Secondary schools need a desktop robot arm kit with four servos. Pupils build it from loose pieces, program it, and use it to move small things about a table. The schools own the arms and pay for repairs, so a technician must be able to mend one with hand tools. A thing set down after a move must still be upright.

The arm is used indoors, in dry rooms at 10 to 35 °C. Pupils will jam it, and this must not overload the cells. It takes the controller module that the lessons are written for: two rows of 15 pins at 2.54 mm pitch, rows 15.24 mm apart, with its USB socket reachable. It also takes commands by wireless. The cells are the schools' own 18650s, 18 x 65 mm, charged outside the arm.

The maker is a small workshop that laser-cuts wood and plastic sheet. It can't cut metal, and can pay for one small mould at most.

| Need | Target or limit |
|---|---|
| Volume | 400 kits a year |
| Cost to make, without cells | €50 |
| Payload at full reach | 30 g |
| Reach at the tabletop, turning axis to fingertips | at least 200 mm |
| Turn of the arm | 180° |
| Things to grip | up to 40 mm across, from 40 mm tall |
| Tilt of a held thing | at most 5° |
| Footprint on the table (arm and leads may overhang) | at most 155 x 100 mm |
| Mass with cells (twelve to a carrying case) | at most 400 g |
| Stability | stands free with the payload anywhere in reach |
| Supply | two cells in series, 7.4 V |
| Stop | one action by hand, also with USB connected |
| Servo change | 30 minutes, with screwdrivers and small spanners |

---

**What 30 g at arm's length asks of a cheap servo**

The cost aim picks the servo. Standard-size servos at some €10 each would spend €40 of the €50, so I use 9 g micro servos. They stall at 0.18 N m, and I allow a third of that, 0.06 N m, for holding.

With 80 mm links, the upper arm 20° above level, the forearm 8° below level and the load 74 mm ahead of the wrist, a chain with a servo at each joint puts the payload 75 + 79 + 74 = 228 mm from the shoulder. That is 0.03 × 9.81 × 0.228 = 0.067 N m before the arm weighs anything. Cut down to the 200 mm of the brief, the payload and a 30 g hand still ask for 0.03 × 9.81 × (0.18 + 0.135) = 0.093 N m. It loses.

**Both arm servos in the turret, and a hand that stays level**

Instead, both servos sit on one axis in the turret, 55 mm above the table. The right one turns the upper arm. The left one turns a 26 mm crank, whose push rod moves an equal lever on the forearm. Each servo so sets its link's angle to the ground.

Two more parallelograms, through a rear link, a triangle at the elbow and a top link, keep the hand level without a wrist servo. They carry the hand's tipping moment down to the turret, so the payload's lever on either servo is never more than 80 mm.

- Shoulder with the upper arm 20° above level: payload 30 g, hand about 30 g, forearm group about 16 g, so 0.076 × 9.81 × 0.075 = 0.056 N m. The upper arm's 23 g add 0.023 × 9.81 × 0.037 = 0.008, which makes 0.064 N m.
- Elbow with the forearm level: 0.060 × 9.81 × 0.08 = 0.047 N m, plus a little for the forearm.

There the shoulder is 7% over its holding allowance, though at little more than a third of its stall torque. The controller therefore keeps the upper arm 30° or more above level, for 0.064 × 69/75 = 0.059 N m; with the forearm 58° down the arm still reaches 14.5 + 69.3 + 42.4 + 79 = 205 mm at the tabletop. That is only 0.001 N m inside the allowance, on estimated masses, so hand and forearm must be weighed.

**Keeping the linkage off its dead points**

The rear link's pivots line up with the upper arm at 153°. A heel on the left upper-arm plate meets the turret's front plate at 135°, before that happens. The push rod has its own limit: the controller must keep the upper arm 28 to 138° above the forearm's direction. No stop for this is in the model yet; as jams and pupils' programs can get past the controller, one must be added before release.

The levelling links always pull. Their holes are 3.2 mm on 3 mm pins, so I set each hole in by 0.1 mm, and the pull takes up the play at the right length.

**A turret that doesn't hang on a servo shaft**

At full reach the arm tips the turret with (30 × 210 + 30 × 167 + 16 × 110 + 23 × 49) g mm × 9.81 = 0.14 N m. The servo's short shaft shouldn't take that. A 40 mm ring under the turret floor runs 0.1 mm above a PTFE shim on an acetal disc. When the arm reaches out, the rim comes down and carries the tilt: 0.14 / 0.02 = 7 N, and at a friction of 0.1 a drag of 7 × 0.1 × 0.02 = 0.014 N m. The servo's shaft is spared most of the bending, but it holds the middle down with those 7 N less the 1.5 N that turret, arm and payload weigh. A ball-bearing turntable would drag less, but adds a bought part to a tight budget.

Three boards lie in this stack, so an error in board thickness counts three times. The shim, nominally 0.4 mm, is picked in 0.1 mm steps for each batch.

**Thirty shapes from one sheet**

The structure has thirty different board shapes. Even at €1,000 a mould, thirty moulds over 400 kits would cost €75 a kit. Laser cutting needs none. I choose 3 mm MDF, painted after cutting. Acrylic of that thickness cracks more easily at screws and tabs, and MDF lets an M3 screw form its own thread in a 2.5 mm hole. Dry rooms suit it, and 10 to 35 °C softens neither board nor plastics.

The process asks for flat pieces, joined by tabs with 0.2 mm of play and by M3 screws into trapped nuts. No board joint in the arm is glued, so a school can replace any single plate. Neighbouring links run 0.25 mm apart. Pivots with a hidden inner side get lock nuts; the others stand in the thread they form.

**Fingers, and the one mould**

One servo turns the left finger, and 13-to-the-circle teeth of module 1.25 turn the right one equally. The pivots are 16.5 mm apart, 0.25 more than the pitch diameter, which gives the cut teeth some backlash. At 45° a finger, the tips open to about 63 mm.

At the tips each finger presses with 0.06 / (2 × 0.043) = 0.7 N. Two fingers at a friction of 0.3 hold 0.42 N, against 0.29 N for 30 g. Bare board is too slippery to rely on, so the single mould goes to the jaws, in TPU. One shape serves all four places.

The servo hangs below the hand, which leaves the finger's screws open from above. Its case reaches 24 mm below the wrist axis, so the jaws can't come lower than about 25 mm over the table. Things 40 mm tall allow that.

**A narrow base and a long arm**

The base is 138 x 99 mm with a foot at each corner, which leaves 1 mm of the permitted width for cutting and paint. Boards and cells lie behind the turret as a counterweight, cells on the left and circuit board on the right. With the arm stretched out straight left and the payload 243 mm from the axis, I estimate the centre of mass 49 mm out. A base of 90 mm would have the feet's rim at 44.6 mm, and tip over. This one has it at 49.1 mm, which is no real margin for an arm that moves. Ballast on the centre line that brings it in to 40 mm would weigh 390 × (49/40 − 1), about 90 g, and break the mass limit. Instead, the controller keeps the fingertips within 215 mm of the turning axis, at any height. With the upper arm 30° up, payload and hand then come in by 33 mm, the forearm by 20 and the upper arm by 3, and the centre of mass to 49 − (60 × 33 + 16 × 20 + 23 × 3)/390 = 43 mm. That leaves 49.1 − 43 = 6 mm, on an estimate, so standing still with the payload straight left needs a test, as do fast swings.

The limits on upper arm and reach are in the servo routines that come with the kit. A pupil's program that goes round them can still tip the arm. So may a pulled plug or a jam, as an arm that sags can stretch to nearly 243 mm again, with the centre of mass 49 mm out. I therefore also provide a slot and a hole for two bench screws. Standing free, the arm needs ballast too, which isn't drawn yet: 20 g over the right feet would give (390 × 49 − 20 × 44)/410 = 44 mm.

**Power, leads and the stop**

The cell holder has a protection board. A converter gives the servos 5 V behind a 4 A fuse. Four stalled servos would draw 4 A, which doesn't blow that fuse, so the converter is a type with an adjustable current limit, set to 2 A. Holding takes about a third of an ampere a servo, 1.3 A for all four. At 90% efficiency, cells that are down to 6 V then give at most 2 × 5 / (0.9 × 6) = 1.85 A, and 0.1 A for the logic. The arm may move more slowly, and in a jam the servos' voltage falls, so it may sag. Cells that can't give 2 A need a lower setting, so the schools must name their weakest. A barrel plug carries all of the cells' current. A diode keeps a USB lead from feeding the servo rail, so pulling the plug stops the arm either way. The model still lacks converter, fuse and diode; the circuit board must get places for them.

Each side servo's lead enters the turret through a slot that passes its plug. The gripper's lead weaves through the forearm web and down the upper arm, and these three leave the turret at the rear in loose loops.

**Building and mending it**

Electrics come first, because each servo is driven to mid travel before its horn goes on. Then come base bearing, turret floor, arm core, the two side walls with their servos, hand, levelling links, and last the wireless module. The side servos' horn screws face inward, so a wall must come off to change one, and on the right the levelling links and a forearm plate before it. 

**Check against the brief**

- Cost: not costed; a priced parts list is due before release. Micro servos, laser-cut board and a single mould serve it.
- Volume: not shown until cutting and painting are timed, for about 8 kits a week; nothing but the jaw needs a mould.
- Payload: not shown, as the masses are estimated: at full reach the shoulder needs 0.059 N m of the 0.06 allowed. Hand and forearm are to be weighed, and lightened if they come out heavier.
- Reach at the tabletop: met. Upper arm 30° up and forearm 58° down give 205 mm, with the servo case 3 mm off the table. At that height the forearm's limit of 70° down, with the upper arm 36° up, still gives 14.5 + 64.6 + 27.4 + 79 = 186 mm, so the arm works only a strip some 20 mm wide there; taller things, gripped higher, have more.
- Turn: met, 90° each way.
- Things to grip: size met; the hold on 30 g is to be tested.
- Tilt: to be tested; I expect 1 to 2° of droop from play.
- Footprint: met, 138 x 99 mm.
- Mass: not shown. The estimated 360 g leaves 40 g for ballast and the missing electrical parts; a complete kit must be weighed.
- Stability: met on an estimate for standing still, with the centre of mass at most 43 mm out and the rim at 49.1 mm, as long as the controller keeps the reach to 215 mm. A sagging arm has no such margin until the ballast is in. This is to be tested, also with the plug pulled while the arm reaches out to the left; for fast swings, the base must be screwed down.
- Supply, controller and wireless: met, with two 18 x 65 mm cells in series, 15-way sockets 15.24 mm apart, USB open to the rear and an HC-06 module. To load a program by USB, the wireless module's plug must be pulled off, as both share one serial port.
- Jamming: not shown, even for cells that can give 2 A. Without the limit, four stalled servos would take about 3 A from the schools' own cells at 7.4 V, and 3 × 7.4/6 = 3.7 A when these are down to 6 V; with it, they take about 1.95 A, logic included. That rests on an assumed efficiency, so the converter must be measured, and set lower if need be. The schools have still to name their weakest cells, and a jam is to be tested with those.
- Stop: met once the diode is on the board, but there are no brakes, so the arm may sag.
- Servo change: tools met, time to be tested.

The bearing's play also lets the payload dip by about 0.1 × 210 / 20 = 1 mm.

The model you see next has the upper arm's limit in the shoulder's range. The limits on reach, push rod and current are settings, which have no shape in it. All must be in place before release: without them the arm can tip over, the push rod can pass its dead point, and a jam can overload the cells.

design.py (build123d, millimetres) builds the pieces and their assembly, and ends with product, the parts list, where each made piece names the folder of its shop programs. Its other words: bodies: what moves as one, the first standing still; joins: how the copies of a body hold; joints: a tree, each at 0 in the pose drawn; loops: pins that close a linkage; couples: gears, screws, belts and cables; cables: drawn only; order: each copy with the way it comes from, and how far; show: about six seconds of the product at work; yearly: how many are made in a year; spec: the ratings, loads, sizes and flows of such a product; turn: leaves its place by turning; drives: what moves each axis; tools: tool points with their payload. Part 1 of 2:

FILE: design.py
"""Four-servo desktop arm kit with parallel links, cut from 3 mm fibreboard."""

from math import acos, atan2, copysign, cos, degrees, hypot, pi, radians, sin, tan

from build123d import *


# ---------------------------------------------------------------- sheet, fits and fasteners
T = 3                                   # sheet
PLAY = 0.2                              # of a tab in its slot, a nut in its pocket
GAP = 0.25                              # between two links on one pivot
EASE = 0.2                              # between a pivot's head or nut and the link that swings under it
CLEAR, SNUG, PILOT = 3.2, 3, 2.5        # M3: running hole, hole that a pivot stands still in, thread-forming hole
SMALL_CLEAR, SMALL_PILOT = 2.2, 1.4     # M2, and 2 mm tapping screws in a nylon horn
NUT_AF, NUT_H = 5.5, 2.4                # ISO 4032 M3
THIN_NUT_H, LOCK_NUT_H = 1.5, 4         # ISO 4035 and ISO 10511 M3
SMALL_NUT_AF, SMALL_NUT_H, SMALL_THIN_NUT_H = 4, 1.6, 1     # ISO 4032 and ISO 4035 M2
WASHER_T, SMALL_WASHER_T = 0.8, 0.3     # nylon M3, and ISO 7089 M2
SUNK_D, SMALL_SUNK_D, SINK = 5.6, 3.8, 0.2      # ISO 7046 M3 and M2 heads; how deep a head lies under a cell or a sliding face

# ---------------------------------------------------------------- micro servo, SG90
SERVO_L, SERVO_W = 22.3, 11.8
SERVO_FIT = 0.2                         # of the case in the window that takes its torque
SERVO_OFF = (SERVO_L - SERVO_W) / 2     # shaft from the middle of the case
EAR_Z, EAR_T, EAR_SPAN, EAR_HOLES = 15.8, 2.5, 32, 28
EAR_TOP = EAR_Z + EAR_T
CASE_TOP, TOWER_TOP, SPLINE_TOP = 22.3, 26.3, 29.4
BOSS_AT, BOSS_D = 6.2, 5.4              # cap over the idler gears
CASE_SCREWS = [(-SERVO_OFF + x, y) for x in (-9.5, 9.5) for y in (-4.3, 4.3)]
CASE_SCREW_D, CASE_SCREW_H = 2, 0.5     # their heads, sunk in the back of the case
SPLINE_D, SPLINE_TEETH = 4.8, 20
LEAD_Z = 2.2
HORN_Z, HORN_T, HORN_D = 29.8, 1.5, 7   # underside of the horn's arm; the driven plate lies below it
HORN_SCREW, HORN_SEAT = 12.5, 0.5
HORN_REACH = HORN_Z - EAR_TOP           # from the mounting face to the horn's arm
COLLAR_SCREW = 9.5
WIRE_SLOT_AT, WIRE_SLOT = -18, (3, 8)   # passes the lead's three-way plug

# ---------------------------------------------------------------- base (the base axis is x = y = 0)
BASE_Z = T
BASE_TOP = BASE_Z + T
FOOT_D, FOOT_X, FOOT_Y = 11, (-103, 24), 44
FOOT_RECESS, FOOT_WEB = 7.5, 0.5        # for its nut, which bears on a moulded-in washer
FEET = [(x, y) for x in FOOT_X for y in (-FOOT_Y, FOOT_Y)]
SUNK_FOOT = FEET[1]                     # this foot's screw lies flush under the cell holder
FIXING_SLOT_AT, FIXING_SLOT = (-38.3, -16), (9, 4)      # takes a 3 mm screw into the bench, ahead of the board
TIE_DOWN = (FOOT_X[0], -2)              # for the second such screw
DECK_TOP, DECK_X, DECK_W, DECK_LOBE = 27.5, 2.5, 49, 6
DECK_Z = DECK_TOP - T
POST_PITCH = 42
POSTS = [(DECK_X + i * POST_PITCH / 2, j * POST_PITCH / 2) for i in (-1, 1) for j in (-1, 1)]
BASE_COLLAR_SCREWS = [(SERVO_OFF, -COLLAR_SCREW), (SERVO_OFF, COLLAR_SCREW)]
BEARING_D, BEARING_BORE, DISC_T = 40, 18.4, 2       # plain thrust bearing
BEARING_PLAY = 0.1                      # under the ring, with the horn screwed hard down on its spline
RING_SUNK_D = 4                         # heads of the two screws that draw ring and floor up to the horn

# ---------------------------------------------------------------- turret
FLOOR_TOP = DECK_Z + HORN_REACH         # under the seated horn
FLOOR_Z = FLOOR_TOP - T
BEARING_SHIM = FLOOR_Z - T - BEARING_PLAY - DISC_T - DECK_TOP
FLOOR_TABS = [(-14, 10), (13, 11.5)]    # place, length
WALL_OUT = 24
WALL_IN = WALL_OUT - T
WALL_Z, WALL_REAR, WALL_FRONT = 29.5, -30, 29.5
CROSS_X, CROSS_H, CROSS_TAB = 25, 18.5, 4
CROSS_Z = FLOOR_Z + CROSS_H / 2
CROSS_TABS = (-(CROSS_H - CROSS_TAB) / 2, (CROSS_H - CROSS_TAB) / 2)
CROSS_IN = CROSS_X - T / 2
WALL_NUT, WEB_NUT = 3.3, 2.2            # from a plate's edge to a trapped nut
INNER_TAB = 9

# ---------------------------------------------------------------- linkage, as (x, z)
LINK = 80
LEVER = 26                              # crank, and the forearm's rear lever
REAR_PIVOT, FRONT_PIVOT = (-35, 17.5), (11, 17.5)     # the triangle's pivots, from the elbow
UPPER_ANGLE, FORE_ANGLE, GRIP_ANGLE = 124, -8, 11
UPPER_WEB_AT, FORE_WEB_AT, WEB_TAB, WEB_TAB_AT = 47, 42, 7, 11.2
UPPER_LEFT_TABS, UPPER_LEFT_BOLT = (-WEB_TAB_AT, 0), 10     # staggered, so that the T-slots pass
SHOULDER_STOP, HEEL_AT, HEEL_R = 135, 11, 3     # the upper arm's heel meets the front plate at this angle
TAKE_UP = (CLEAR - SNUG) / 2            # the levelling links always pull: each hole is set in by its play, so that the hand hangs level


def step(point, length, angle):
    return point[0] + length * cos(radians(angle)), point[1] + length * sin(radians(angle))


def plus(a, b):
    return a[0] + b[0], a[1] + b[1]


SHOULDER = (14.5, 55)
ELBOW = step(SHOULDER, LINK, UPPER_ANGLE)
WRIST = step(ELBOW, LINK, FORE_ANGLE)
CRANK_PIN, LEVER_PIN = step(SHOULDER, -LEVER, FORE_ANGLE), step(ELBOW, -LEVER, FORE_ANGLE)
REAR_LOW, REAR_HIGH = plus(SHOULDER, REAR_PIVOT), plus(ELBOW, REAR_PIVOT)
TOP_REAR, TOP_FRONT = plus(ELBOW, FRONT_PIVOT), plus(WRIST, FRONT_PIVOT)
SIDE_SERVO = (SHOULDER[0] - SERVO_OFF, SHOULDER[1])
COLLAR_BOLTS = [plus(SIDE_SERVO, (0, z)) for z in (-COLLAR_SCREW, COLLAR_SCREW)]
WIRE_X = SIDE_SERVO[0] + WIRE_SLOT_AT

# The layers across the arm: y of each plate's right face.
LAYER = T + GAP
Y_UPPER_R = -WALL_OUT + HORN_REACH - T
Y_FORE_R = Y_UPPER_R - LAYER            # and the top link
Y_TRIANGLE = Y_FORE_R - LAYER
Y_REAR_LINK = Y_TRIANGLE - 2 * T
Y_CRANK = WALL_OUT - HORN_REACH
Y_ROD = Y_CRANK - LAYER
Y_FORE_L = Y_ROD - LAYER
Y_INNER = Y_FORE_L - LAYER
Y_UPPER_L = Y_INNER - LAYER
Y_MID = (Y_FORE_R + T + Y_FORE_L) / 2   # middle of forearm and hand
FORE_HALF = Y_FORE_L - Y_MID
UPPER_HALF = (Y_UPPER_L - Y_UPPER_R - T) / 2
LINK_WASHER = -WALL_OUT - Y_REAR_LINK - T
COLLAR_IN = WALL_OUT + EAR_T

# ---------------------------------------------------------------- hand, from the middle of the wrist axis
SOCKET_X, SOCKET_SCREWS = (-12.5, 16.5), (-4.5, 12)
SOCKET_HALF = FORE_HALF - GAP
CHEEK_Y = SOCKET_HALF - 1.5 * T         # middle of the post and of the cheek
CHEEK_TAB, CHEEK_SHOULDER = 4.5, 7
POST_SLOT, POST_TOE = 7, 11             # front ends of the post's slot in the socket's top, and of its toe under it
POST_SWING = (17, T)                    # the post's head swings up through that slot about this point
GRIP_X = 31
MODULE, TEETH, GEAR_CENTRES = 1.25, 13, 16.5
ROOT_FLARE = 3.5                        # degrees
GRIP_Y = GEAR_CENTRES / 2
GRIP_SERVO_Z = -T / 2 - CASE_TOP
GRIP_EAR = (GRIP_X, GRIP_Y - SERVO_OFF + EAR_HOLES / 2)     # the screw through the servo's left ear
FINGER_Z = GRIP_SERVO_Z + HORN_Z - T
JAW_T, JAW_SCREWS = 2, [(25, 1), (43, -3.2)]     # in the shut finger: forward, outward
JAW_PILOT, FINGER_PILOT = 2, 2.2        # for M2.5, which forms its thread in both
JAW_TIP, JAW_EDGE, JAW_BACK, JAW_ROUND = 5, -6.8, 5.5, 0.6      # knob's radius; gripping edge and back, outward; edge radius
JAW_SLITS, JAW_SLIT_PITCH, JAW_SLIT, JAW_SLIT_ANGLE, JAW_SKIN = 6, 2.4, (4.2, 1), 50, 0.9

# ---------------------------------------------------------------- electrics; board places from its rear right corner
PITCH, PIN, PIN_HOLE = 2.54, 0.64, 1    # 0.1 inch headers
CONTACT = PIN - 0.04                    # between the leaves of a socket, which grip the pin
BOARD_AT, BOARD_L, BOARD_W, BOARD_T = (-98.5, -44), 60, 48.5, 1.6
BOARD_Z = BASE_TOP + T
BOARD_TOP = BOARD_Z + BOARD_T
BOARD_SCREWS = [(6, 3.2), (56.7, 6.5), (56.7, 35), (6, 45.3)]
JACK_AT, JACK_MOUTH, JACK_AXIS = (13, 13), -13.7, 6.5       # 5.5 x 2.1 barrel jack, from its first leg
JACK_LEGS = [(0, 0, 90), (-6, 0, 90), (-3, -4.7, 0)]
NANO_AT, NANO_PINS, NANO_ROWS = (21.3, 27.1), 15, 15.24     # Arduino Nano footprint
SOCKET_H, HEADER_H, HOUSING_H = 8, 2.5, 14
NANO_SOCKETS = [(NANO_AT[0], NANO_AT[1] + i * NANO_ROWS / 2) for i in (-1, 1)]
SENSOR_ROWS = [(37.6, 7.2 + i * PITCH) for i in range(3)]   # signal, 5 V, ground
SERVO_ROWS = [(43.8, 40 + i * PITCH) for i in range(3)]
PIN_BLOCKS = [(50.4, 8.5, 0), (51.7, 16, 90)]
SERIAL_ROW, I2C_ROW = (50.4, 26.5), (50.4 + PITCH, 26.5)
SPARE_ROWS = [((28, 2.5), 8), ((46.8, 2.5), 6)]
ICSP_X = (17, 17 + PITCH)               # the Nano's upright pins, from its middle
NANO_Z = BOARD_TOP + SOCKET_H + HEADER_H
CHIP_TOP, TAPE_T, SHELF_HOLE = BOARD_T + 1.3, 2, 1
SHELF_Z = NANO_Z + CHIP_TOP + TAPE_T
USB_MOUTH = -22.5                       # from the Nano's middle
SHELF_X = (USB_MOUTH - 0.3, 18.9)       # it ends 1 short of a micro-B plug's grip, which stops 1.3 from the mouth
RADIO_X, RADIO_PIN_Z = -22, 5.7         # its rear end from the Nano's middle; its pins over its underside
RADIO_L, RADIO_W, RADIO_H, SLEEVE_T = 37.5, 15.5, 3.1, 0.2
HOLDER_AT, HOLDER_L, HOLDER_W, HOLDER_WALL = (-66.5, 25), 76, 40, 1.5
HOLDER_SCREWS = (-27.5, 27.5)
CELL_D, CELL_L, CELL_Y, CONTACT_T = 18.4, 65, 9.4, 4        # 18650
CELL_Z = HOLDER_WALL + CELL_D / 2
CELL_END = HOLDER_L / 2 - HOLDER_WALL
SPRING_L = 2 * CELL_END - CELL_L - CONTACT_T
EYELET_D = 3
GUARD_L, GUARD_W, GUARD_T = 36, 6.5, 0.8        # the holder's protection board
GUARD_PAD_X, GUARD_PITCH, WIRE_D = 16, 1.6, 1.5
GUARD_PADS = {"B+": (-GUARD_PAD_X, -1.5 * GUARD_PITCH), "P+": (-GUARD_PAD_X, -GUARD_PITCH / 2), "P-": (-GUARD_PAD_X, GUARD_PITCH / 2),
              "B-": (-GUARD_PAD_X, 1.5 * GUARD_PITCH), "BM1": (GUARD_PAD_X, -GUARD_PITCH / 2), "BM2": (GUARD_PAD_X, GUARD_PITCH / 2)}
WIRE_Z = HOLDER_WALL + GUARD_T + WIRE_D / 2
PLUG_TERMINAL = -21.5                   # middle of the screw terminal, from the plug's shoulder

LOW = (Align.CENTER, Align.CENTER, Align.MIN)
HIGH = (Align.CENTER, Align.CENTER, Align.MAX)


# ================================================================ sketch helpers
def belt(*wheels):
    """The face inside a band laid anticlockwise round circles (x, y, r); a negative r is a hollow."""
    spans = []
    for (x0, y0, r0), (x1, y1, r1) in zip(wheels, wheels[1:] + wheels[:1]):
        out = degrees(atan2(y1 - y0, x1 - x0) - acos((r0 - r1) / hypot(x1 - x0, y1 - y0)))
        spans.append((Vector(step((x0, y0), r0, out)), Vector(step((x1, y1), r1, out))))
    with BuildSketch() as face:
        with BuildLine():
            for (start, end), (following, _) in zip(spans, spans[1:] + spans[:1]):
                Line(start, end)
                TangentArc(end, following, tangent=end - start)
        make_face()
    return face.sketch


def rounded(*corners):
    """A polygon through corners (x, y, r), anticlockwise, each rounded to its r."""
    with BuildSketch() as face:
        Polygon(*[corner[:2] for corner in corners], align=None)
        for x, y, r in corners:
            if r:
                fillet(face.vertices().sort_by_distance((x, y, 0))[0], r)
    return face.sketch


def holes(d, *points):
    with Locations(*points):
        Circle(d / 2, mode=Mode.SUBTRACT)


def slots(length, width, *points, play=PLAY):
    """Windows for tabs, or a servo, of this size."""
    with Locations(*points):
        Rectangle(length + play, width + play, mode=Mode.SUBTRACT)


def keyhole(shaft, turn):
    """For a servo's gear tower, whose idler cap lies the way of turn."""
    holes(SERVO_W + PLAY, shaft)
    with Locations(step(shaft, BOSS_AT / 2, turn)):
        SlotCenterToCenter(BOSS_AT, BOSS_D + PLAY, rotation=turn, mode=Mode.SUBTRACT)


def t_slot(x, edge, nut, bolt):
    """Slot for a bolt and pocket for its nut, going in from the edge at y = edge."""
    inward, depth = (-1 if edge > 0 else 1), bolt - T + 0.6
    with Locations((x, edge + inward * depth / 2)):
        Rectangle(CLEAR, depth, mode=Mode.SUBTRACT)
    slots(NUT_AF, NUT_H, (x, edge + inward * (nut + (NUT_H + PLAY) / 2)))


def row(count, at=(0, 0), rows=1, turn=0):
    """The pins of a header about its middle."""
    return [step(step(at, (i - (count - 1) / 2) * PITCH, turn), (j - (rows - 1) / 2) * PITCH, turn + 90)
            for j in range(rows) for i in range(count)]


def spline():
    """The servo's serrated shaft end."""
    with BuildSketch() as face:
        Polygon(*[step((0, 0), SPLINE_D / 2 - 0.25 * (i % 2), i * 180 / SPLINE_TEETH) for i in range(2 * SPLINE_TEETH)], align=None)
    return face.sketch


def tooth():
    """One 20 degree involute tooth along +x, its flanks as arcs; the root widens below the mate's reach."""
    pitch_r, pressure = MODULE * TEETH / 2, radians(20)
    base_r, tip_r, root_r = pitch_r * cos(pressure), pitch_r + MODULE, pitch_r - 1.25 * MODULE

    def half(r):
        roll = acos(base_r / r)
        return degrees(pi / (2 * TEETH) + tan(pressure) - pressure - tan(roll) + roll)

    with BuildSketch() as face:
        with BuildLine():
            for side in (-1, 1):
                ThreePointArc(*[step((0, 0), r, side * half(r)) for r in (base_r, (base_r + tip_r) / 2, tip_r)])
                Polyline(step((0, 0), base_r, side * half(base_r)), step((0, 0), GEAR_CENTRES - tip_r, side * half(base_r)),
                         step((0, 0), root_r - 0.1, side * (half(base_r) + ROOT_FLARE)), (root_r - 1, 0))
            Line(step((0, 0), tip_r, -half(tip_r)), step((0, 0), tip_r, half(tip_r)))
        make_face()
    return face.sketch


# ================================================================ base
def make_base_plate():
    with BuildPart() as part:
        with BuildSketch():
            with Locations((sum(FOOT_X) / 2, 0)):
                RectangleRounded(FOOT_X[1] - FOOT_X[0] + FOOT_D, 2 * FOOT_Y + FOOT_D, FOOT_D / 2)
            with Locations((SERVO_OFF, 0)):
                SlotOverall(38, 26, mode=Mode.SUBTRACT)
            with Locations(FIXING_SLOT_AT):
                RectangleRounded(*FIXING_SLOT, 1, mode=Mode.SUBTRACT)
            holes(CLEAR, *FEET, *POSTS, TIE_DOWN, *[plus(HOLDER_AT, (x, 0)) for x in HOLDER_SCREWS])
            holes(SMALL_CLEAR, *[plus(BOARD_AT, p) for p in BOARD_SCREWS])
        extrude(amount=T)
        with Locations((*SUNK_FOOT, T)):
            CounterSinkHole(CLEAR / 2, SUNK_D / 2, counter_sink_angle=90)
    return part.part


def make_bearing_plate():
    with BuildPart() as part:
        with BuildSketch() as face:
            with Locations((DECK_X, 0)):
                Rectangle(DECK_W, DECK_W)
            with Locations(*POSTS):
                Circle(DECK_LOBE)
            fillet([v for v in face.vertices() if abs(max(abs(v.X - DECK_X), abs(v.Y)) - DECK_W / 2) < 0.01], 8)
            slots(SERVO_L, SERVO_W, (SERVO_OFF, 0), play=SERVO_FIT)
            holes(PILOT, *POSTS, *BASE_COLLAR_SCREWS)
        extrude(amount=T)
    return part.part


def make_bearing_disc():
    """The seat of the base bearing, keyed by the servo's case and the collar screws."""
    with BuildPart() as part:
        with BuildSketch():
            Circle(BEARING_D / 2)
            slots(SERVO_L, SERVO_W, (SERVO_OFF, 0))
            holes(PILOT, *BASE_COLLAR_SCREWS)
        extrude(amount=DISC_T)
    return part.part


def make_bearing_shim():
    """The standing face of the base bearing; its foil is picked in steps of 0.1 to suit each batch of board."""
    with BuildPart() as part:
        with BuildSketch():
            Circle(BEARING_D / 2)
            keyhole((0, 0), 0)
        extrude(amount=BEARING_SHIM)
    return part.part


def make_bearing_ring():
    """The turning face of the base bearing, drawn face up. Its rim comes down on the shim when the arm reaches out."""
    screws = [(-HORN_SCREW, 0), (HORN_SCREW, 0)]
    with BuildPart() as part:
        with BuildSketch():
            Circle(BEARING_D / 2)
            holes(BEARING_BORE, (0, 0))
            holes(SMALL_CLEAR, *screws)
        extrude(amount=T)
        with Locations(*[(*p, T) for p in screws]):
            CounterSinkHole(SMALL_CLEAR / 2, RING_SUNK_D / 2 + SINK, counter_sink_angle=90)
    return part.part


def collar_holes():
    """A collar bears on the servo's ears alone, so its two screws, finger-tight, squeeze them."""
    slots(SERVO_L, SERVO_W, (0, 0))
    slots(3, 5, (SERVO_L / 2, 0))                                   # lets the lead pass
    holes(CLEAR, (0, -COLLAR_SCREW), (0, COLLAR_SCREW))


def make_base_collar():
    """Clamps the base servo's ears under the bearing plate."""
    with BuildPart() as part:
        with BuildSketch():
            RectangleRounded(EAR_SPAN + 2, 2 * COLLAR_SCREW + 9, 10)
            collar_holes()
        extrude(amount=T)
    return part.part


def make_servo_collar():
    """Slips over a side servo from behind, and clamps its ears to the wall."""
    outline = belt((6, -2.7, 10), (6, 2.7, 10), (-8, 2.7, 10), (-18, 9.2, -1.5), (-18, 3.3, 4),
                   (-18, -3.3, 4), (-18, -9.2, -1.5), (-8, -2.7, 10))
    with BuildPart() as part:
        with BuildSketch():
            add(outline)
            collar_holes()
            slots(3, 4, (16, 0))
            slots(*WIRE_SLOT, (WIRE_SLOT_AT, 0))
        extrude(amount=T)
    return part.part


# ================================================================ turret
def make_turret_floor():
    with BuildPart() as part:
        with BuildSketch():
            Rectangle(2 * CROSS_IN - PLAY, 2 * WALL_IN)
            for x, length in FLOOR_TABS:
                with Locations((x, 0)):
                    Rectangle(length, 2 * WALL_OUT)
            holes(HORN_D + PLAY, (0, 0))
            holes(SMALL_CLEAR, (-HORN_SCREW, 0), (HORN_SCREW, 0))
        extrude(amount=T)
    return part.part


def make_side_wall():
    """Drawn in the product's x and z; both walls are cut alike."""
    outline = rounded((WALL_REAR, WALL_Z, 5), (WALL_FRONT, WALL_Z, 5), (WALL_FRONT, 63, 15), (WALL_REAR, 83.5, 10))
    with BuildPart() as part:
        with BuildSketch():
            add(outline)
            slots(SERVO_L, SERVO_W, SIDE_SERVO, play=SERVO_FIT)
            slots(*WIRE_SLOT, (WIRE_X, SHOULDER[1]))
            slots(3, 3, (WALL_FRONT, 54))                           # notch for a lead
            slots(T, CROSS_TAB, *[(x, CROSS_Z + z) for x in (-CROSS_X, CROSS_X) for z in CROSS_TABS])
            for x, length in FLOOR_TABS:
                slots(length, T, (x, FLOOR_Z + T / 2))
            holes(CLEAR, (-CROSS_X, CROSS_Z), (CROSS_X, CROSS_Z), *COLLAR_BOLTS)
            holes(SNUG, REAR_LOW)
        extrude(amount=T)
    return part.part


def make_cross_plate():
    """Front and rear of the turret; its y is the product's."""
    with BuildPart() as part:
        with BuildSketch():
            Rectangle(CROSS_H, 2 * WALL_IN)
            with Locations(*[(z, 0) for z in CROSS_TABS]):
                Rectangle(CROSS_TAB, 2 * WALL_OUT)
            slots(INNER_TAB, T, (0, Y_INNER + T / 2))
            for edge in (-WALL_IN, WALL_IN):
                t_slot(0, edge, WALL_NUT, 10)
        extrude(amount=T)
    return part.part


def make_inner_wall():
    """Carries the upper arm's left pivot."""
    low, high = CROSS_Z - INNER_TAB / 2, CROSS_Z + INNER_TAB / 2
    outline = rounded((-CROSS_IN, low, 0), (CROSS_IN, low, 0), (CROSS_IN, 66, 10), (8, 66, 8), (-4, 50, 8), (-CROSS_IN, 50, 0))
    with BuildPart() as part:
        with BuildSketch():
            add(outline)
            with Locations((0, CROSS_Z)):
                Rectangle(2 * CROSS_X + T, high - low)
            holes(CLEAR, SHOULDER)
        extrude(amount=T)
    return part.part


# ================================================================ links: x runs from the first pivot to the second
def upper_arm_outline(*heel):
    """The hollow under the hub clears the turret's front plate."""
    return belt((0, 0, 7), (10, -8, -4.5), (22, -2, 7), (LINK, 0, 6.7), (8, 1, 8), *heel)


def make_upper_arm_right():
    outline = upper_arm_outline()
    with BuildPart() as part:
        with BuildSketch():
            add(outline)
            holes(HORN_D + PLAY, (0, 0))
            holes(SMALL_CLEAR, (HORN_SCREW, 0))
            holes(CLEAR, (UPPER_WEB_AT, 0))
            holes(SNUG, (LINK, 0))
            slots(WEB_TAB, T, (UPPER_WEB_AT - WEB_TAB_AT, 0), (UPPER_WEB_AT + WEB_TAB_AT, 0))
        extrude(amount=T)
    return part.part


def make_upper_arm_left():
    """Its heel stops the arm 18 degrees short of the rear link's dead point."""
    below_level = degrees(acos((CROSS_IN - SHOULDER[0] - HEEL_R) / HEEL_AT))
    outline = upper_arm_outline((*step((0, 0), HEEL_AT, -SHOULDER_STOP - below_level), HEEL_R))
    with BuildPart() as part:
        with BuildSketch():
            add(outline)
            holes(SNUG, (0, 0), (LINK, 0))
            holes(CLEAR, (UPPER_WEB_AT + UPPER_LEFT_BOLT, 0))
            slots(WEB_TAB, T, *[(UPPER_WEB_AT + x, 0) for x in UPPER_LEFT_TABS])
        extrude(amount=T)
    return part.part


def make_upper_arm_web():
    with BuildPart() as part:
        with BuildSketch():
            Rectangle(33, 2 * UPPER_HALF)
            with Locations(*[(x, -UPPER_HALF - T / 2) for x in (-WEB_TAB_AT, WEB_TAB_AT)],
                           *[(x, UPPER_HALF + T / 2) for x in UPPER_LEFT_TABS]):
                Rectangle(WEB_TAB, T)
            t_slot(0, -UPPER_HALF, WEB_NUT, 8)
            t_slot(UPPER_LEFT_BOLT, UPPER_HALF, WEB_NUT, 8)
        extrude(amount=T)
    return part.part


def make_crank():
    outline = belt((0, 0, 7), (LEVER, 0, 5))
    with BuildPart() as part:
        with BuildSketch():
            add(outline)
            holes(HORN_D + PLAY, (0, 0))
            holes(SMALL_CLEAR, (HORN_SCREW, 0))
            holes(PILOT, (LEVER, 0))
        extrude(amount=T)
    return part.part


def make_push_rod():
    """Its two hollows clear the crank's horn and the elbow screw."""
    outline = belt((0, 0.7, 6), (12, -6.5, -5), (21, -6.5, -5), (36, -1.7, 5), (51.5, -5.2, 1.5),
                   (57.2, -6.2, -3.8), (63, -4.6, 1.5), (LINK, 0.5, 6))
    with BuildPart() as part:
        with BuildSketch():
            add(outline)
            holes(CLEAR, (0, 0), (LINK, 0))
        extrude(amount=T)
    return part.part


def make_rear_link():
    """Its long hollow clears the servo collar when the arm is down."""
    outline = belt((3.5, -1.5, 8), (11.5, -7.5, 2), (18, -8.7, -3), (49, -8.7, -3), (54.5, -6, 2), (LINK, 0, 7), (4, 0, 9))
    with BuildPart() as part:
        with BuildSketch():
            add(outline)
            holes(CLEAR, (TAKE_UP, 0), (LINK - TAKE_UP, 0))
        extrude(amount=T)
    return part.part


def make_triangle():
    outline = belt((0, 0, 7), (*FRONT_PIVOT, 7), (*REAR_PIVOT, 7))
    with BuildPart() as part:
        with BuildSketch():
            add(outline)
            holes(CLEAR, (0, 0))
            holes(PILOT, FRONT_PIVOT)
            holes(SNUG, REAR_PIVOT)
        extrude(amount=T)
    return part.part


def make_top_link():
    outline = belt((0, 1.5, 5.6), (LINK, 0, 4))
    with BuildPart() as part:
        with BuildSketch():
            add(outline)
            holes(CLEAR, (TAKE_UP, 0), (LINK - TAKE_UP, 0))
        extrude(amount=T)
    return part.part


def forearm_holes():
    holes(CLEAR, (0, 0), (FORE_WEB_AT, 0), (LINK, 0))
    slots(WEB_TAB, T, (FORE_WEB_AT - WEB_TAB_AT, 0), (FORE_WEB_AT + WEB_TAB_AT, 0))


def make_forearm_right():
    outline = belt((0, -1.6, 5.8), (LINK, 0, 3.5))
    with BuildPart() as part:
        with BuildSketch():
            add(outline)
            forearm_holes()
        extrude(amount=T)
    return part.part


def make_forearm_left():
    outline = belt((-LEVER, 2, 6.5), (0, 0, 6.5), (LINK, 0, 3.5))
    with BuildPart() as part:
        with BuildSketch():
            add(outline)
            forearm_holes()
            holes(PILOT, (-LEVER, 0))
        extrude(amount=T)
    return part.part


def make_forearm_web():
    """A cross: the gripper's lead goes down through its window and up through its fork."""
    window = rounded((-12.2, -8, 1), (-2.5, 0, 1), (-12.2, 8, 1))
    fork = rounded((3.5, 0, 1), (17, -9.5, 0), (17, 9.5, 0))
    with BuildPart() as part:
        with BuildSketch():
            Rectangle(32, 2 * FORE_HALF)
            with Locations((-WEB_TAB_AT, 0), (WEB_TAB_AT, 0)):
                Rectangle(WEB_TAB, 2 * (FORE_HALF + T))
            add([window, fork], mode=Mode.SUBTRACT)
            for edge in (-FORE_HALF, FORE_HALF):
                t_slot(0, edge, WEB_NUT, 8)
        extrude(amount=T)
    return part.part


def ring(outer, bore, height):
    with BuildPart() as part:
        with BuildSketch():
            Circle(outer / 2)
            holes(bore, (0, 0))
        extrude(amount=height)
    return part.part


def make_spacer():
    return ring(13, CLEAR, T)


def make_small_spacer():
    return ring(8, CLEAR, T)


# ================================================================ tool socket and gripper
def socket_plate(post_front, screw_hole):
    with BuildPart() as part:
        with BuildSketch():
            with Locations((sum(SOCKET_X) / 2, 0)):
                RectangleRounded(SOCKET_X[1] - SOCKET_X[0], 2 * SOCKET_HALF, 3)
            slots(CHEEK_TAB + post_front, T, ((post_front - CHEEK_TAB) / 2, -CHEEK_Y))
            slots(2 * CHEEK_TAB, T, (0, CHEEK_Y))
            holes(screw_hole, *[(x, 0) for x in SOCKET_SCREWS])
        extrude(amount=T)
    return part.part


def make_socket_top():
    return socket_plate(POST_SLOT, CLEAR)


def make_socket_bottom():
    return socket_plate(CHEEK_TAB, PILOT)


def make_wrist_post():
    """Its toe and its rear shoulder are clamped between the socket's two plates, so that it can't rock."""
    top, lean = 1.5 * T, FRONT_PIVOT[0] / FRONT_PIVOT[1]
    rise = FRONT_PIVOT[1] - top
    with BuildPart() as part:
        with BuildSketch():
            Polygon((-CHEEK_TAB, -top), (CHEEK_TAB, -top), (CHEEK_TAB, top + 1), (3 + lean * rise, FRONT_PIVOT[1]),
                    (-3 + lean * (rise + 2), FRONT_PIVOT[1]), (-CHEEK_TAB, top), align=None)
            with Locations(((POST_TOE - CHEEK_SHOULDER) / 2, 0)):
                Rectangle(POST_TOE + CHEEK_SHOULDER, T)
            with Locations(FRONT_PIVOT):
                Circle(5.4)
            holes(PILOT, (0, 0))
            holes(SNUG, FRONT_PIVOT)
        extrude(amount=T)
    return part.part


def make_wrist_cheek():
    """Takes the left wrist screw."""
    with BuildPart() as part:
        with BuildSketch():
            Rectangle(2 * CHEEK_TAB, 3 * T)
            Rectangle(2 * CHEEK_SHOULDER, T)
            holes(PILOT, (0, 0))
        extrude(amount=T)
    return part.part


def make_gripper_plate():
    """Its tongue lies in the socket; the servo's gear tower stands through the keyhole."""
    tongue, neck, root, rear, front = 3.7, 8, POST_TOE + 0.5, GRIP_X - 10.5, GRIP_X + 10.5
    outline = rounded((-10, -tongue, 1.5), (root, -tongue, 1), (root, -neck, 1), (rear, -neck, 1), (rear, -13.5, 3), (front, -13.5, 4),
                      (front, 23, 4), (rear, 23, 4), (rear, neck, 1), (root, neck, 1), (root, tongue, 1), (-10, tongue, 1.5))
    with BuildPart() as part:
        with BuildSketch():
            add(outline)
            keyhole((GRIP_X, GRIP_Y), -90)
            holes(CLEAR, *[(x, 0) for x in SOCKET_SCREWS])
            holes(PILOT, (GRIP_X, -GRIP_Y))
            holes(SMALL_CLEAR, GRIP_EAR)
        extrude(amount=T)
        with Locations((*GRIP_EAR, T)):
            CounterSinkHole(SMALL_CLEAR / 2, SMALL_SUNK_D / 2, counter_sink_angle=90)
    return part.part


def finger(phase, bore, horn_bolts):
    """A finger as it lies when shut, +y outward; phase shifts its teeth by that part of a pitch."""
    knuckle = JAW_SCREWS[0][0]
    arm = belt((0, 0, 5.5), (knuckle, -8, -5), (37, -6.3, -2.5), (*JAW_SCREWS[1], 3.7), (*JAW_SCREWS[0], 4))
    one, pitch = tooth(), 360 / TEETH
    with BuildPart() as part:
        with BuildSketch():
            add(arm)
            Circle(MODULE * (TEETH / 2 - 1.25))
            with PolarLocations(0, 9, -90 + (phase - 7) * pitch, 9 * pitch):
                add(one)
            holes(bore, (0, 0))
            holes(FINGER_PILOT, *JAW_SCREWS)
            for point in horn_bolts:
                holes(SMALL_CLEAR, point)
        extrude(amount=T)
    return part.part


def make_left_finger():
    return finger(0.25, HORN_D + PLAY, [(HORN_SCREW, 0)])


def make_right_finger():
    return finger(-0.25, CLEAR, [])


def make_jaw():
    """Polyurethane of 55 Shore D, firm enough to hold a screw; slanted slits let the skin of its gripping edge give.
    A round thing comes to lie against both that edge and the knob at the tip."""
    outline = belt((22.5, JAW_EDGE + 2.5, 2.5), (35.5, JAW_EDGE + 1.5, 1.5), (37.6, -6.5, -0.7), (*JAW_SCREWS[1], JAW_TIP),
                   (JAW_SCREWS[0][0], JAW_BACK - 5, 5), (20, 2.2, 2))
    length, width = JAW_SLIT
    slit_y = JAW_EDGE + JAW_SKIN + width / 2 + (length - width) / 2 * sin(radians(JAW_SLIT_ANGLE))
    with BuildPart() as part:
        with BuildSketch():
            add(outline)
        extrude(amount=JAW_T)
        fillet(part.faces().filter_by(Plane.XY).edges(), JAW_ROUND)
        with BuildSketch():
            with Locations(*JAW_SCREWS):
                Circle(JAW_PILOT / 2)
            with Locations(*[(23.5 + i * JAW_SLIT_PITCH, slit_y) for i in range(JAW_SLITS)]):
                SlotOverall(length, width, rotation=JAW_SLIT_ANGLE)
        extrude(amount=JAW_T, mode=Mode.SUBTRACT)
    return part.part


# ================================================================ boards
def board_outline():
    front = BOARD_L - 3
    return [(0, 0), (front, 0), (BOARD_L, 4), (BOARD_L, 38), (front, 41), (front, BOARD_W), (0, BOARD_W)]


def make_servo_board():
    pins = [p for at in NANO_SOCKETS for p in row(NANO_PINS, at)] + [p for at in SENSOR_ROWS + SERVO_ROWS for p in row(6, at)]
    pins += [p for x, y, turn in PIN_BLOCKS for p in row(3, (x, y), 2, turn)]
    pins += [p for at in (SERIAL_ROW, I2C_ROW) for p in row(4, at, turn=90)] + [p for at, n in SPARE_ROWS for p in row(n, at)]
    with BuildPart() as part:
        with BuildSketch():
            Polygon(*board_outline(), align=None)
            holes(SMALL_CLEAR, *BOARD_SCREWS)
            holes(PIN_HOLE, *pins)
            for x, y, turn in JACK_LEGS:
                with Locations(plus(JACK_AT, (x, y))):
                    SlotOverall(3, 1, rotation=turn, mode=Mode.SUBTRACT)
        extrude(amount=BOARD_T)
    return part.part


def make_board_frame():
    """Lifts the board's pins off the base."""
    right = rounded((2.4, 7, 1), (10, 7, 1), (10, 5, 1), (54, 5, 1), (54, 21.5, 1), (2.4, 21.5, 1))
    left = rounded((2.4, 32.5, 1), (45, 32.5, 1), (45, 21, 0), (54, 21, 0), (54, 46.2, 1), (10, 46.2, 1), (10, 41.5, 1), (2.4, 41.5, 1))
    with BuildPart() as part:
        with BuildSketch():
            Polygon(*board_outline(), align=None)
            add([right, left], mode=Mode.SUBTRACT)
            holes(SMALL_CLEAR, *BOARD_SCREWS)
        extrude(amount=T)
    return part.part


def make_radio_shelf():
    """Lies on the controller, located by its upright pins, and carries the wireless module."""
    with BuildPart() as part:
        with BuildSketch():
            with Locations((sum(SHELF_X) / 2, 0)):
                RectangleRounded(SHELF_X[1] - SHELF_X[0], 19, 1)
            holes(SHELF_HOLE, *row(3, (ICSP_X[0], 0), turn=90))
        extrude(amount=T)
    return part.part


# ================================================================ bought parts
def make_foot():
    """Rubber, so that the base doesn't skid when the turret starts and stops."""
    with BuildPart() as part:
        Cone(FOOT_D / 2 - 0.4, FOOT_D / 2, BASE_Z, align=LOW)
        Cylinder(FOOT_RECESS / 2, BASE_Z - FOOT_WEB, align=LOW, mode=Mode.SUBTRACT)
        Cylinder(CLEAR / 2, BASE_Z, align=LOW, mode=Mode.SUBTRACT)
    return part.part


def make_servo_case():
    """z runs up the shaft from the back of the case; the lead leaves at +x."""
    middle = (-SERVO_OFF, 0)
    with BuildPart() as part:
        with BuildSketch():
            with Locations(middle):
                RectangleRounded(SERVO_L, SERVO_W, 0.6)
        extrude(amount=CASE_TOP)
        with BuildSketch(Plane.XY.offset(EAR_Z)):
            with Locations(middle):
                RectangleRounded(EAR_SPAN, SERVO_W, 1)
                with GridLocations(EAR_HOLES, 0, 2, 1):
                    Circle(SMALL_CLEAR / 2, mode=Mode.SUBTRACT)
        extrude(amount=EAR_T)
        with BuildSketch(Plane.XY.offset(CASE_TOP)):
            Circle(SERVO_W / 2 - 0.05)
            with Locations((-BOSS_AT / 2, 0)):
                SlotCenterToCenter(BOSS_AT, BOSS_D)
        extrude(amount=TOWER_TOP - CASE_TOP)
        with BuildSketch(Plane.XY.offset(4)):                       # seam of the back cap
            with Locations(middle):
                Rectangle(SERVO_L + 1, SERVO_W + 1)
                RectangleRounded(SERVO_L - 0.4, SERVO_W - 0.4, 0.4, mode=Mode.SUBTRACT)
        extrude(amount=0.25, mode=Mode.SUBTRACT)
        with Locations(*CASE_SCREWS):
            Cylinder(CASE_SCREW_D / 2, CASE_SCREW_H, align=LOW, mode=Mode.SUBTRACT)
        with Locations((SERVO_W / 2, 0, LEAD_Z)):
            Box(3, 4, 1.5, mode=Mode.SUBTRACT)
        with Locations((0, 0, TOWER_TOP)):
            Cylinder(2.53, 6, align=HIGH, mode=Mode.SUBTRACT)
    return part.part


def make_case_screw():
    """One of the four that close a servo; only its head is drawn"""
    with BuildPart() as part:
        Cylinder(CASE_SCREW_D / 2, CASE_SCREW_H, align=LOW)
        chamfer(part.edges().sort_by(Axis.Z)[-1], 0.15)
        cross_recess(CASE_SCREW_H, 1.1, CASE_SCREW_H / 2)
    return part.part


def make_servo_shaft():
    serration = spline()
    with BuildPart() as part:
        with Locations((0, 0, TOWER_TOP)):
            Cylinder(2.5, 6, align=HIGH)
        with BuildSketch(Plane.XY.offset(TOWER_TOP)):
            add(serration)
        extrude(amount=SPLINE_TOP - TOWER_TOP)
        with Locations((0, 0, SPLINE_TOP)):
            Cylinder(0.8, 6, align=HIGH, mode=Mode.SUBTRACT)
    return part.part


def make_horn(arms=1, outer_hole=SMALL_PILOT):
    """The servo's own horn; z = 0 is the underside of its arm."""
    arm, serration = belt((0, 0, HORN_D / 2), (HORN_SCREW + 1.5, 0, 2.4)), spline()
    with BuildPart() as part:
        with BuildSketch():
            with PolarLocations(0, arms):
                add(arm)
            for radius in (HORN_SCREW - 6, HORN_SCREW - 3, HORN_SCREW):
                with PolarLocations(radius, arms):
                    Circle(outer_hole / 2 if radius == HORN_SCREW else 0.5, mode=Mode.SUBTRACT)
        extrude(amount=HORN_T)
        Cylinder(HORN_D / 2, T + 0.2, align=HIGH)
        with BuildSketch(Plane.XY.offset(SPLINE_TOP - HORN_Z)):
            add(serration)
        extrude(amount=-T, mode=Mode.SUBTRACT)
        with Locations((0, 0, HORN_T)):
            CounterBoreHole(SMALL_CLEAR / 2, 2.3, HORN_T - HORN_SEAT)
    return part.part


def cross_recess(top, span, depth):
    for turn in (0, 90):
        with Locations((0, 0, top)):
            Box(span, span / 4.5, depth, rotation=(0, 0, turn), align=HIGH, mode=Mode.SUBTRACT)


def make_screw(d, length, point=0.36):
    """Pan head with a cross recess; one with a long point is a tapping screw."""
    head_d, head_h = {3: (5.6, 2.4), 2.5: (4.7, 1.3), 2: (3.8 if point > 1 else 4, 1.6)}[d]
    tip = d / 2 - min(point, 0.8)
    with BuildPart() as part:
        with BuildSketch(Plane.XZ):
            with BuildLine():
                Polyline((0.28 * head_d, head_h), (0, head_h), (0, -length), (tip, -length), (d / 2, point - length),
                         (d / 2, 0), (head_d / 2, 0), (head_d / 2, 0.4 * head_h))
                RadiusArc((head_d / 2, 0.4 * head_h), (0.28 * head_d, head_h), -0.4 * head_d)
            make_face()
        revolve(axis=Axis.Z)
        cross_recess(head_h, 0.52 * head_d, 0.55 * head_h)
    return part.part


def make_sunk_screw(d, head_d, length, point=0):
    with BuildPart() as part:
        Cylinder(d / 2, length - point, align=HIGH)
        if point:
            with Locations((0, 0, -length)):
                Cone(0.1, d / 2, point, align=LOW)
        Cone(d / 2, head_d / 2, (head_d - d) / 2, align=HIGH)
        cross_recess(0, 0.52 * head_d, 0.4 * d)
    return part.part


def make_nut(d=3, flats=NUT_AF, height=NUT_H):
    with BuildPart() as part:
        with BuildSketch():
            RegularPolygon(flats / 2, 6, major_radius=False)
            holes(d, (0, 0))
        extrude(amount=height)
    return part.part


def make_lock_nut():
    nut = make_nut()
    with BuildPart() as part:
        add(nut)
        with Locations((0, 0, NUT_H)):
            Cone(2.6, 2.2, LOCK_NUT_H - NUT_H, align=LOW)
        Cylinder(1.5, LOCK_NUT_H, align=LOW, mode=Mode.SUBTRACT)
    return part.part


def pins(points, low, high):
    with Locations(*[(x, y, low) for x, y in points]):
        Box(PIN, PIN, high - low, align=LOW)


def make_pin_header(count, rows=1):
    with BuildPart() as part:
        Box(count * PITCH, rows * PITCH, HEADER_H, align=LOW)
        chamfer(part.edges().filter_by(Axis.Z), 0.4)
        pins(row(count, rows=rows), -3, HEADER_H + 6)
    return part.part


def make_socket_strip():
    with BuildPart() as part:
        Box(NANO_PINS * PITCH, PITCH, SOCKET_H, align=LOW)
        pins(row(NANO_PINS), -3, 0)
        with Locations(*[(x, y, SOCKET_H) for x, y in row(NANO_PINS)]):
            Box(CONTACT, CONTACT, 6.5, align=HIGH, mode=Mode.SUBTRACT)
    return part.part


def make_housing(ways):
    """Crimp housing for a pin header: mouth at z = 0, wires at the top."""
    with BuildPart() as part:
        Box(ways * PITCH, PITCH - 0.04, HOUSING_H, align=LOW)
        with Locations(*row(ways)):
            Box(CONTACT, CONTACT, 6.5, align=LOW, mode=Mode.SUBTRACT)
        with Locations(*[(x, y, HOUSING_H) for x, y in row(ways)]):
            Box(1.8, 1.8, 3, align=HIGH, mode=Mode.SUBTRACT)
        with Locations(*row(ways - 1, (0, -PITCH / 2)), *row(ways - 1, (0, PITCH / 2))):        # seams between the ways
            Box(0.3, 0.5, HOUSING_H, align=LOW, mode=Mode.SUBTRACT)
    return part.part


def make_controller():
    """Nano module, USB socket to the rear; z = 0 is the underside of its board."""
    with BuildPart() as part:
        Box(43.2, 17.8, BOARD_T, align=LOW)
        for y in (-NANO_ROWS / 2, NANO_ROWS / 2):
            with Locations((0, y)):
                Box(NANO_PINS * PITCH, PITCH, HEADER_H, align=HIGH)
            pins(row(NANO_PINS, (0, y)), -HEADER_H - 6, BOARD_T + 1.2)
        with Locations((USB_MOUTH + 3, 0, BOARD_T)):
            Box(6, 7.5, 2.8, align=LOW)
        with Locations((USB_MOUTH + 1, 0, BOARD_T + 1.4)):
            Box(6, 6.9, 1.9, mode=Mode.SUBTRACT)                    # micro USB B
        with Locations((-4, 0, BOARD_T)):
            Box(7, 7, CHIP_TOP - BOARD_T, rotation=(0, 0, 45), align=LOW)
        with Locations((6, 0, BOARD_T)):
            Box(3.5, 6, 2, align=LOW)
        with Locations((sum(ICSP_X) / 2, 0, BOARD_T)):
            Box(2 * PITCH, 3 * PITCH, HEADER_H, align=LOW)
        pins([p for x in ICSP_X for p in row(3, (x, 0), turn=90)], BOARD_T, BOARD_T + 6.5)
    return part.part


def make_tape():
    with BuildPart() as part:
        Box(12, 12, TAPE_T, align=LOW)
    return part.part


def make_radio():
    """HC-06 wireless serial module, from its rear end; four bent pins."""
    with BuildPart() as part:
        with Locations((RADIO_L / 2, 0)):
            Box(RADIO_L, RADIO_W, 1.6, align=LOW)
        with Locations((23, 0, 1.6)):
            Box(27, 13, 0.8, align=LOW)
        with Locations((20, 0, 1.6)), GridLocations(1.5, 13, 13, 2):        # its soldered half holes
            Box(0.8, 1, 0.8, align=LOW, mode=Mode.SUBTRACT)
        with Locations((15, 0, 2.4), (24, 0, 2.4)):
            Box(6.5, 7.5, RADIO_H - 2.4, align=LOW)
        with Locations((1.5, 0, 1.6)):
            Box(PITCH, 4 * PITCH, HEADER_H, align=LOW)
        pins(row(4, (1.5, 0), turn=90), 1.6, RADIO_PIN_Z)
        with Locations(*[(x, y, RADIO_PIN_Z) for x, y in row(4, (-2.1, 0), turn=90)]):
            Box(7.2 + PIN, PIN, PIN)
    return part.part


def make_radio_sleeve():
    """Clear shrink sleeve over the module, ahead of its pins."""
    with BuildPart() as part:
        for skin, mode in ((SLEEVE_T, Mode.ADD), (0, Mode.SUBTRACT)):
            half = [(RADIO_W / 2 + skin, -skin), (RADIO_W / 2 + skin, 1.7 + skin), (6.5, 2.5 + skin), (3.8, RADIO_H + skin)]
            with BuildSketch(Plane.YZ.offset(4)):
                Polygon(*half, *[(-y, z) for y, z in reversed(half)], align=None)
            extrude(amount=RADIO_L - 4, mode=mode)
    return part.part


def make_jack():
    with BuildPart() as part:
        with BuildSketch(Plane.YZ.offset(JACK_MOUTH)):
            with Locations((0, JACK_AXIS)):
                Circle(4.2)
            Rectangle(9, JACK_AXIS, align=(Align.CENTER, Align.MIN))
        extrude(amount=14.2)
        with Locations((JACK_MOUTH + 1.75, 0)):
            Box(3.5, 9, 11, align=LOW)
        with BuildSketch(Plane.YZ.offset(JACK_MOUTH)):
            with Locations((0, JACK_AXIS)):
                Circle(3.15)
                Circle(1.05, mode=Mode.SUBTRACT)
        extrude(amount=9, mode=Mode.SUBTRACT)
        for x, y, turn in JACK_LEGS:
            with Locations((x, y, -2.8)):
                Box(2.2, 0.6, 5, rotation=(0, 0, turn), align=LOW)
        with Locations((0.5, 0, JACK_AXIS)):                        # the centre pin's rivet
            Cylinder(1.4, 1, rotation=(0, 90, 0))
    return part.part


def make_power_plug():
    """5.5 x 2.1 barrel along +x from its shoulder, behind it a ribbed grip."""
    with BuildPart() as part:
        with BuildSketch(Plane.YZ):
            Circle(2.75)
            Circle(1.03, mode=Mode.SUBTRACT)
        extrude(amount=11)
        for i in range(7):
            for start, length, less in ((0, 1.2, 0), (1.2, 0.7, 1.6)):
                with BuildSketch(Plane.YZ.offset(-1.9 * i - start)):
                    RectangleRounded(8 + 0.9 * i - less, 8 + 0.4 * i - less, 1.5)
                extrude(amount=-length)
        with BuildSketch(Plane.YZ.offset(-13.3)):
            RectangleRounded(14, 10.6, 1)
        extrude(amount=-8.2)
        with Locations((PLUG_TERMINAL, 0, -4.3)):
            Box(7, 10, 12, align=LOW, mode=Mode.SUBTRACT)
    return part.part


def make_plug_terminal():
    with BuildPart() as part:
        with Locations((0, 0, -4.3)):
            Box(7, 10, 10, align=LOW)
        chamfer(part.edges().filter_by(Axis.Y).group_by(Axis.Z)[-1].sort_by(Axis.X)[0], 3, 1.2)
        with Locations((0.5, -2.5, 5.7), (0.5, 2.5, 5.7)):
            Cylinder(1.7, 2, align=HIGH, mode=Mode.SUBTRACT)
        with Locations((-3.5, -2.5, -1), (-3.5, 2.5, -1)):
            Box(6, 3, 3, mode=Mode.SUBTRACT)
    return part.part


def make_cell_holder():
    """Its side walls curve over the cells, which snap in."""
    with BuildPart() as part:
        Box(HOLDER_L, HOLDER_W, 17.5, align=LOW)
        with BuildSketch(Plane.YZ):
            with Locations((-CELL_Y, CELL_Z + 0.1), (CELL_Y, CELL_Z + 0.1)):
                Circle(CELL_D / 2 + 0.1)
            with Locations((0, HOLDER_WALL)):
                Rectangle(2 * CELL_Y, 20, align=(Align.CENTER, Align.MIN))
            with Locations((0, 14.2)):
                Rectangle(HOLDER_W, 5, align=(Align.CENTER, Align.MIN))
        extrude(amount=CELL_END, both=True, mode=Mode.SUBTRACT)
        with Locations(*[(x, 0, HOLDER_WALL) for x in HOLDER_SCREWS]):
            CounterSinkHole(CLEAR / 2, SUNK_D / 2 + SINK, counter_sink_angle=90)
        with Locations((0, -CELL_Y, CELL_Z), (0, CELL_Y, CELL_Z)):
            Cylinder(EYELET_D / 2, HOLDER_L, rotation=(0, 90, 0), mode=Mode.SUBTRACT)
        with Locations((0, 0, WIRE_Z)):                             # ways for the wires, in both end walls
            Box(HOLDER_L, GUARD_W + 0.5, WIRE_D + 0.5, mode=Mode.SUBTRACT)
    return part.part


def make_cell_guard():
    """The holder's protection board, between the cells. They come to B+ and B-, and are linked at BM1 and BM2;
    the arm hangs on P+ and P-. Its switch between B- and P- opens on a short and on a flat cell."""
    with BuildPart() as part:
        Box(GUARD_L, GUARD_W, GUARD_T, align=LOW)
        with Locations(*[(x, 0, GUARD_T) for x in (-8, 0, 8)]):
            Box(4.4, 3, 1.1, align=LOW)
        with Locations(*[(x, y, GUARD_T) for x, y in GUARD_PADS.values()]):
            Box(3, 1.1, 0.3, align=LOW)
    return part.part


def eyelet():
    """Through the holder's end wall; a wire is soldered into it."""
    Cylinder(EYELET_D / 2, HOLDER_WALL, align=HIGH)
    Cylinder(0.8, HOLDER_WALL, align=HIGH, mode=Mode.SUBTRACT)

def make_cell_spring():
    with BuildPart() as part:
        Cone(5, 3, SPRING_L, align=LOW)
        with Locations((0, 0, 1)):
            Cone(3.9, 2.2, SPRING_L - 1, align=LOW, mode=Mode.SUBTRACT)
        eyelet()
    return part.part


def make_cell_contact():
    with BuildPart() as part:
        Cylinder(5, 0.6, align=LOW)
        Cylinder(2.5, CONTACT_T, align=LOW)
        eyelet()
    return part.part


def make_cell():
    with BuildPart() as part:
        Cylinder(CELL_D / 2, CELL_L - 1.2, align=LOW)
        chamfer(part.edges().filter_by(GeomType.CIRCLE), 0.4)
        Cylinder(3.3, CELL_L, align=LOW)
    return part.part


# ================================================================ places
X, Y, Z = Vector(1, 0, 0), Vector(0, 1, 0), Vector(0, 0, 1)


def at(point, y):
    return Vector(point[0], y, point[1])


def facing(origin, z_dir, x_dir=X):
    return Location(Plane(origin=origin, x_dir=x_dir, z_dir=z_dir))


def upright(point, y, angle=0):
    """A plate that stands along the arm with its right face at y."""
    return facing(at(point, y + T), -Y, at(step((0, 0), 1, angle), 0))


def across(point, y, angle):
    """A frame whose x runs along a link, with z out of its upper edge."""
    return Pos(at(point, y)) * Rot(0, -angle, 0)


def from_right(point, y):
    return facing(at(point, y), -Y)


def from_left(point, y):
    return facing(at(point, y), Y)


def trapped(x, edge, nut):
    """A nut in a T-slot, in its plate's coordinates."""
    inward = -1 if edge > 0 else 1
    return facing((x, edge + inward * nut, T / 2), Y * inward, Z)


def on_board(point, z=0, turn=0):
    return Pos(*plus(BOARD_AT, point), BOARD_TOP + z) * Rot(0, 0, turn)


SIDES = [(from_right, -1), (from_left, 1)]
UPPER_WEB = across(SHOULDER, Y_UPPER_L - UPPER_HALF, UPPER_ANGLE) * Pos(UPPER_WEB_AT, 0, -T / 2)
FORE_WEB = across(ELBOW, Y_MID, FORE_ANGLE) * Pos(FORE_WEB_AT, 0, -T / 2)
CROSS_PLATES = [facing((x + T / 2, 0, CROSS_Z), -X, Z) for x in (CROSS_X, -CROSS_X)]
HAND = Pos(at(WRIST, Y_MID))
LEFT_FINGER = HAND * Pos(GRIP_X, GRIP_Y, FINGER_Z) * Rot(0, 0, GRIP_ANGLE)
RIGHT_FINGER = HAND * Pos(GRIP_X, -GRIP_Y, FINGER_Z + T) * Rot(0, 0, -GRIP_ANGLE) * Rot(180, 0, 0)
# Base, shoulder, elbow and gripper servo, and each one's shaft as it is turned.
SERVOS = [facing((0, 0, DECK_Z - EAR_TOP), Z, -X), from_left(SHOULDER, -WALL_OUT - EAR_TOP),
          from_right(SHOULDER, WALL_OUT + EAR_TOP), HAND * facing((GRIP_X, GRIP_Y, GRIP_SERVO_Z), Z, Y)]
SHAFTS = [servo * Rot(0, 0, turn) for servo, turn in zip(SERVOS, (0, -UPPER_ANGLE, FORE_ANGLE + 180, GRIP_ANGLE - 90))]
HORNS = [shaft * Pos(0, 0, HORN_Z) for shaft in SHAFTS]
FINGER_PIN = HAND * Pos(GRIP_X, -GRIP_Y, 0)
NANO = on_board(NANO_AT, NANO_Z - BOARD_TOP)
RADIO = NANO * Pos(RADIO_X, 0, SHELF_Z + T + SLEEVE_T - NANO_Z)
JUMPER_ENDS = [RADIO * facing((0, 0, RADIO_PIN_Z), -X, Y), on_board(SERIAL_ROW, HEADER_H, -90)]
SERVO_PLUGS = [on_board(p, HEADER_H, -90) for p in row(6, SERVO_ROWS[1])[:4]]      # base, elbow, shoulder, gripper
PLUG = on_board(JACK_AT) * Pos(JACK_MOUTH - 2, 0, JACK_AXIS)
HOLDER = Pos(*HOLDER_AT, BASE_TOP)

if __name__ == "__main__":
    m3 = {length: make_screw(3, length) for length in (5, 8, 10, 12, 14, 25)}
    tapping, ring_screw = make_screw(2, 6, 1.6), make_sunk_screw(2, RING_SUNK_D, 10, 2.4)
    nut, thin_nut, lock_nut, small_nut = make_nut(), make_nut(height=THIN_NUT_H), make_lock_nut(), make_nut(2, SMALL_NUT_AF, SMALL_NUT_H)
    board_bolt, holder_bolt, jaw_screw = make_screw(2, 10, 0.24), make_sunk_screw(3, SUNK_D, 6), make_screw(2.5, 8, 0.3)
    collar, wall, cross, foot, spacer, jaw = make_servo_collar(), make_side_wall(), make_cross_plate(), make_foot(), make_spacer(), make_jaw()
    link_washer, case_screw = ring(9, CLEAR, LINK_WASHER), make_case_screw()
    case, shaft, horn = make_servo_case(), make_servo_shaft(), make_horn()
    strip, block, short_strip, socket = make_pin_header(6), make_pin_header(3, 2), make_pin_header(4), make_socket_strip()
    servo_plug, jumper_end = make_housing(3), make_housing(4)
    cell, cell_spring, cell_contact = make_cell(), make_cell_spring(), make_cell_contact()
    assembly = Compound(children=[
        Pos(0, 0, BASE_Z) * make_base_plate(),  # Base plate-1
        *[Pos(*p) * foot for p in FEET],  # Foot
        Pos(0, 0, DECK_Z) * make_bearing_plate(),  # Bearing plate-1
        Pos(0, 0, DECK_TOP) * make_bearing_disc(),  # Bearing disc-1
        Pos(0, 0, DECK_TOP + DISC_T) * make_bearing_shim(),  # Bearing shim-1
        facing((0, 0, FLOOR_Z), -Z) * make_bearing_ring(),  # Bearing ring-1
        Pos(0, 0, FLOOR_Z) * make_turret_floor(),  # Turret floor-1
        upright((0, 0), -WALL_OUT) * wall,  # Right wall-1
        upright((0, 0), WALL_IN) * wall,  # Left wall-1
        CROSS_PLATES[0] * cross,  # Front plate-1
        CROSS_PLATES[1] * cross,  # Rear plate-1
        upright((0, 0), Y_INNER) * make_inner_wall(),  # Inner wall-1
        SERVOS[0] * Pos(-SERVO_OFF, 0, EAR_Z - T) * make_base_collar(),  # Base collar-1
        *[servo * Pos(-SERVO_OFF, 0, EAR_Z - T) * collar for servo in SERVOS[1:3]],  # Servo collar
        upright(SHOULDER, Y_UPPER_R, UPPER_ANGLE) * make_upper_arm_right(),  # Upper arm right-1
        upright(SHOULDER, Y_UPPER_L, UPPER_ANGLE) * make_upper_arm_left(),  # Upper arm left-1
        UPPER_WEB * make_upper_arm_web(),  # Upper arm web-1
        upright(SHOULDER, Y_CRANK, FORE_ANGLE + 180) * make_crank(),  # Crank-1
        upright(CRANK_PIN, Y_ROD, UPPER_ANGLE) * make_push_rod(),  # Push rod-1
        upright(REAR_LOW, Y_REAR_LINK, UPPER_ANGLE) * make_rear_link(),  # Rear link-1
        upright(ELBOW, Y_TRIANGLE) * make_triangle(),  # Triangle-1
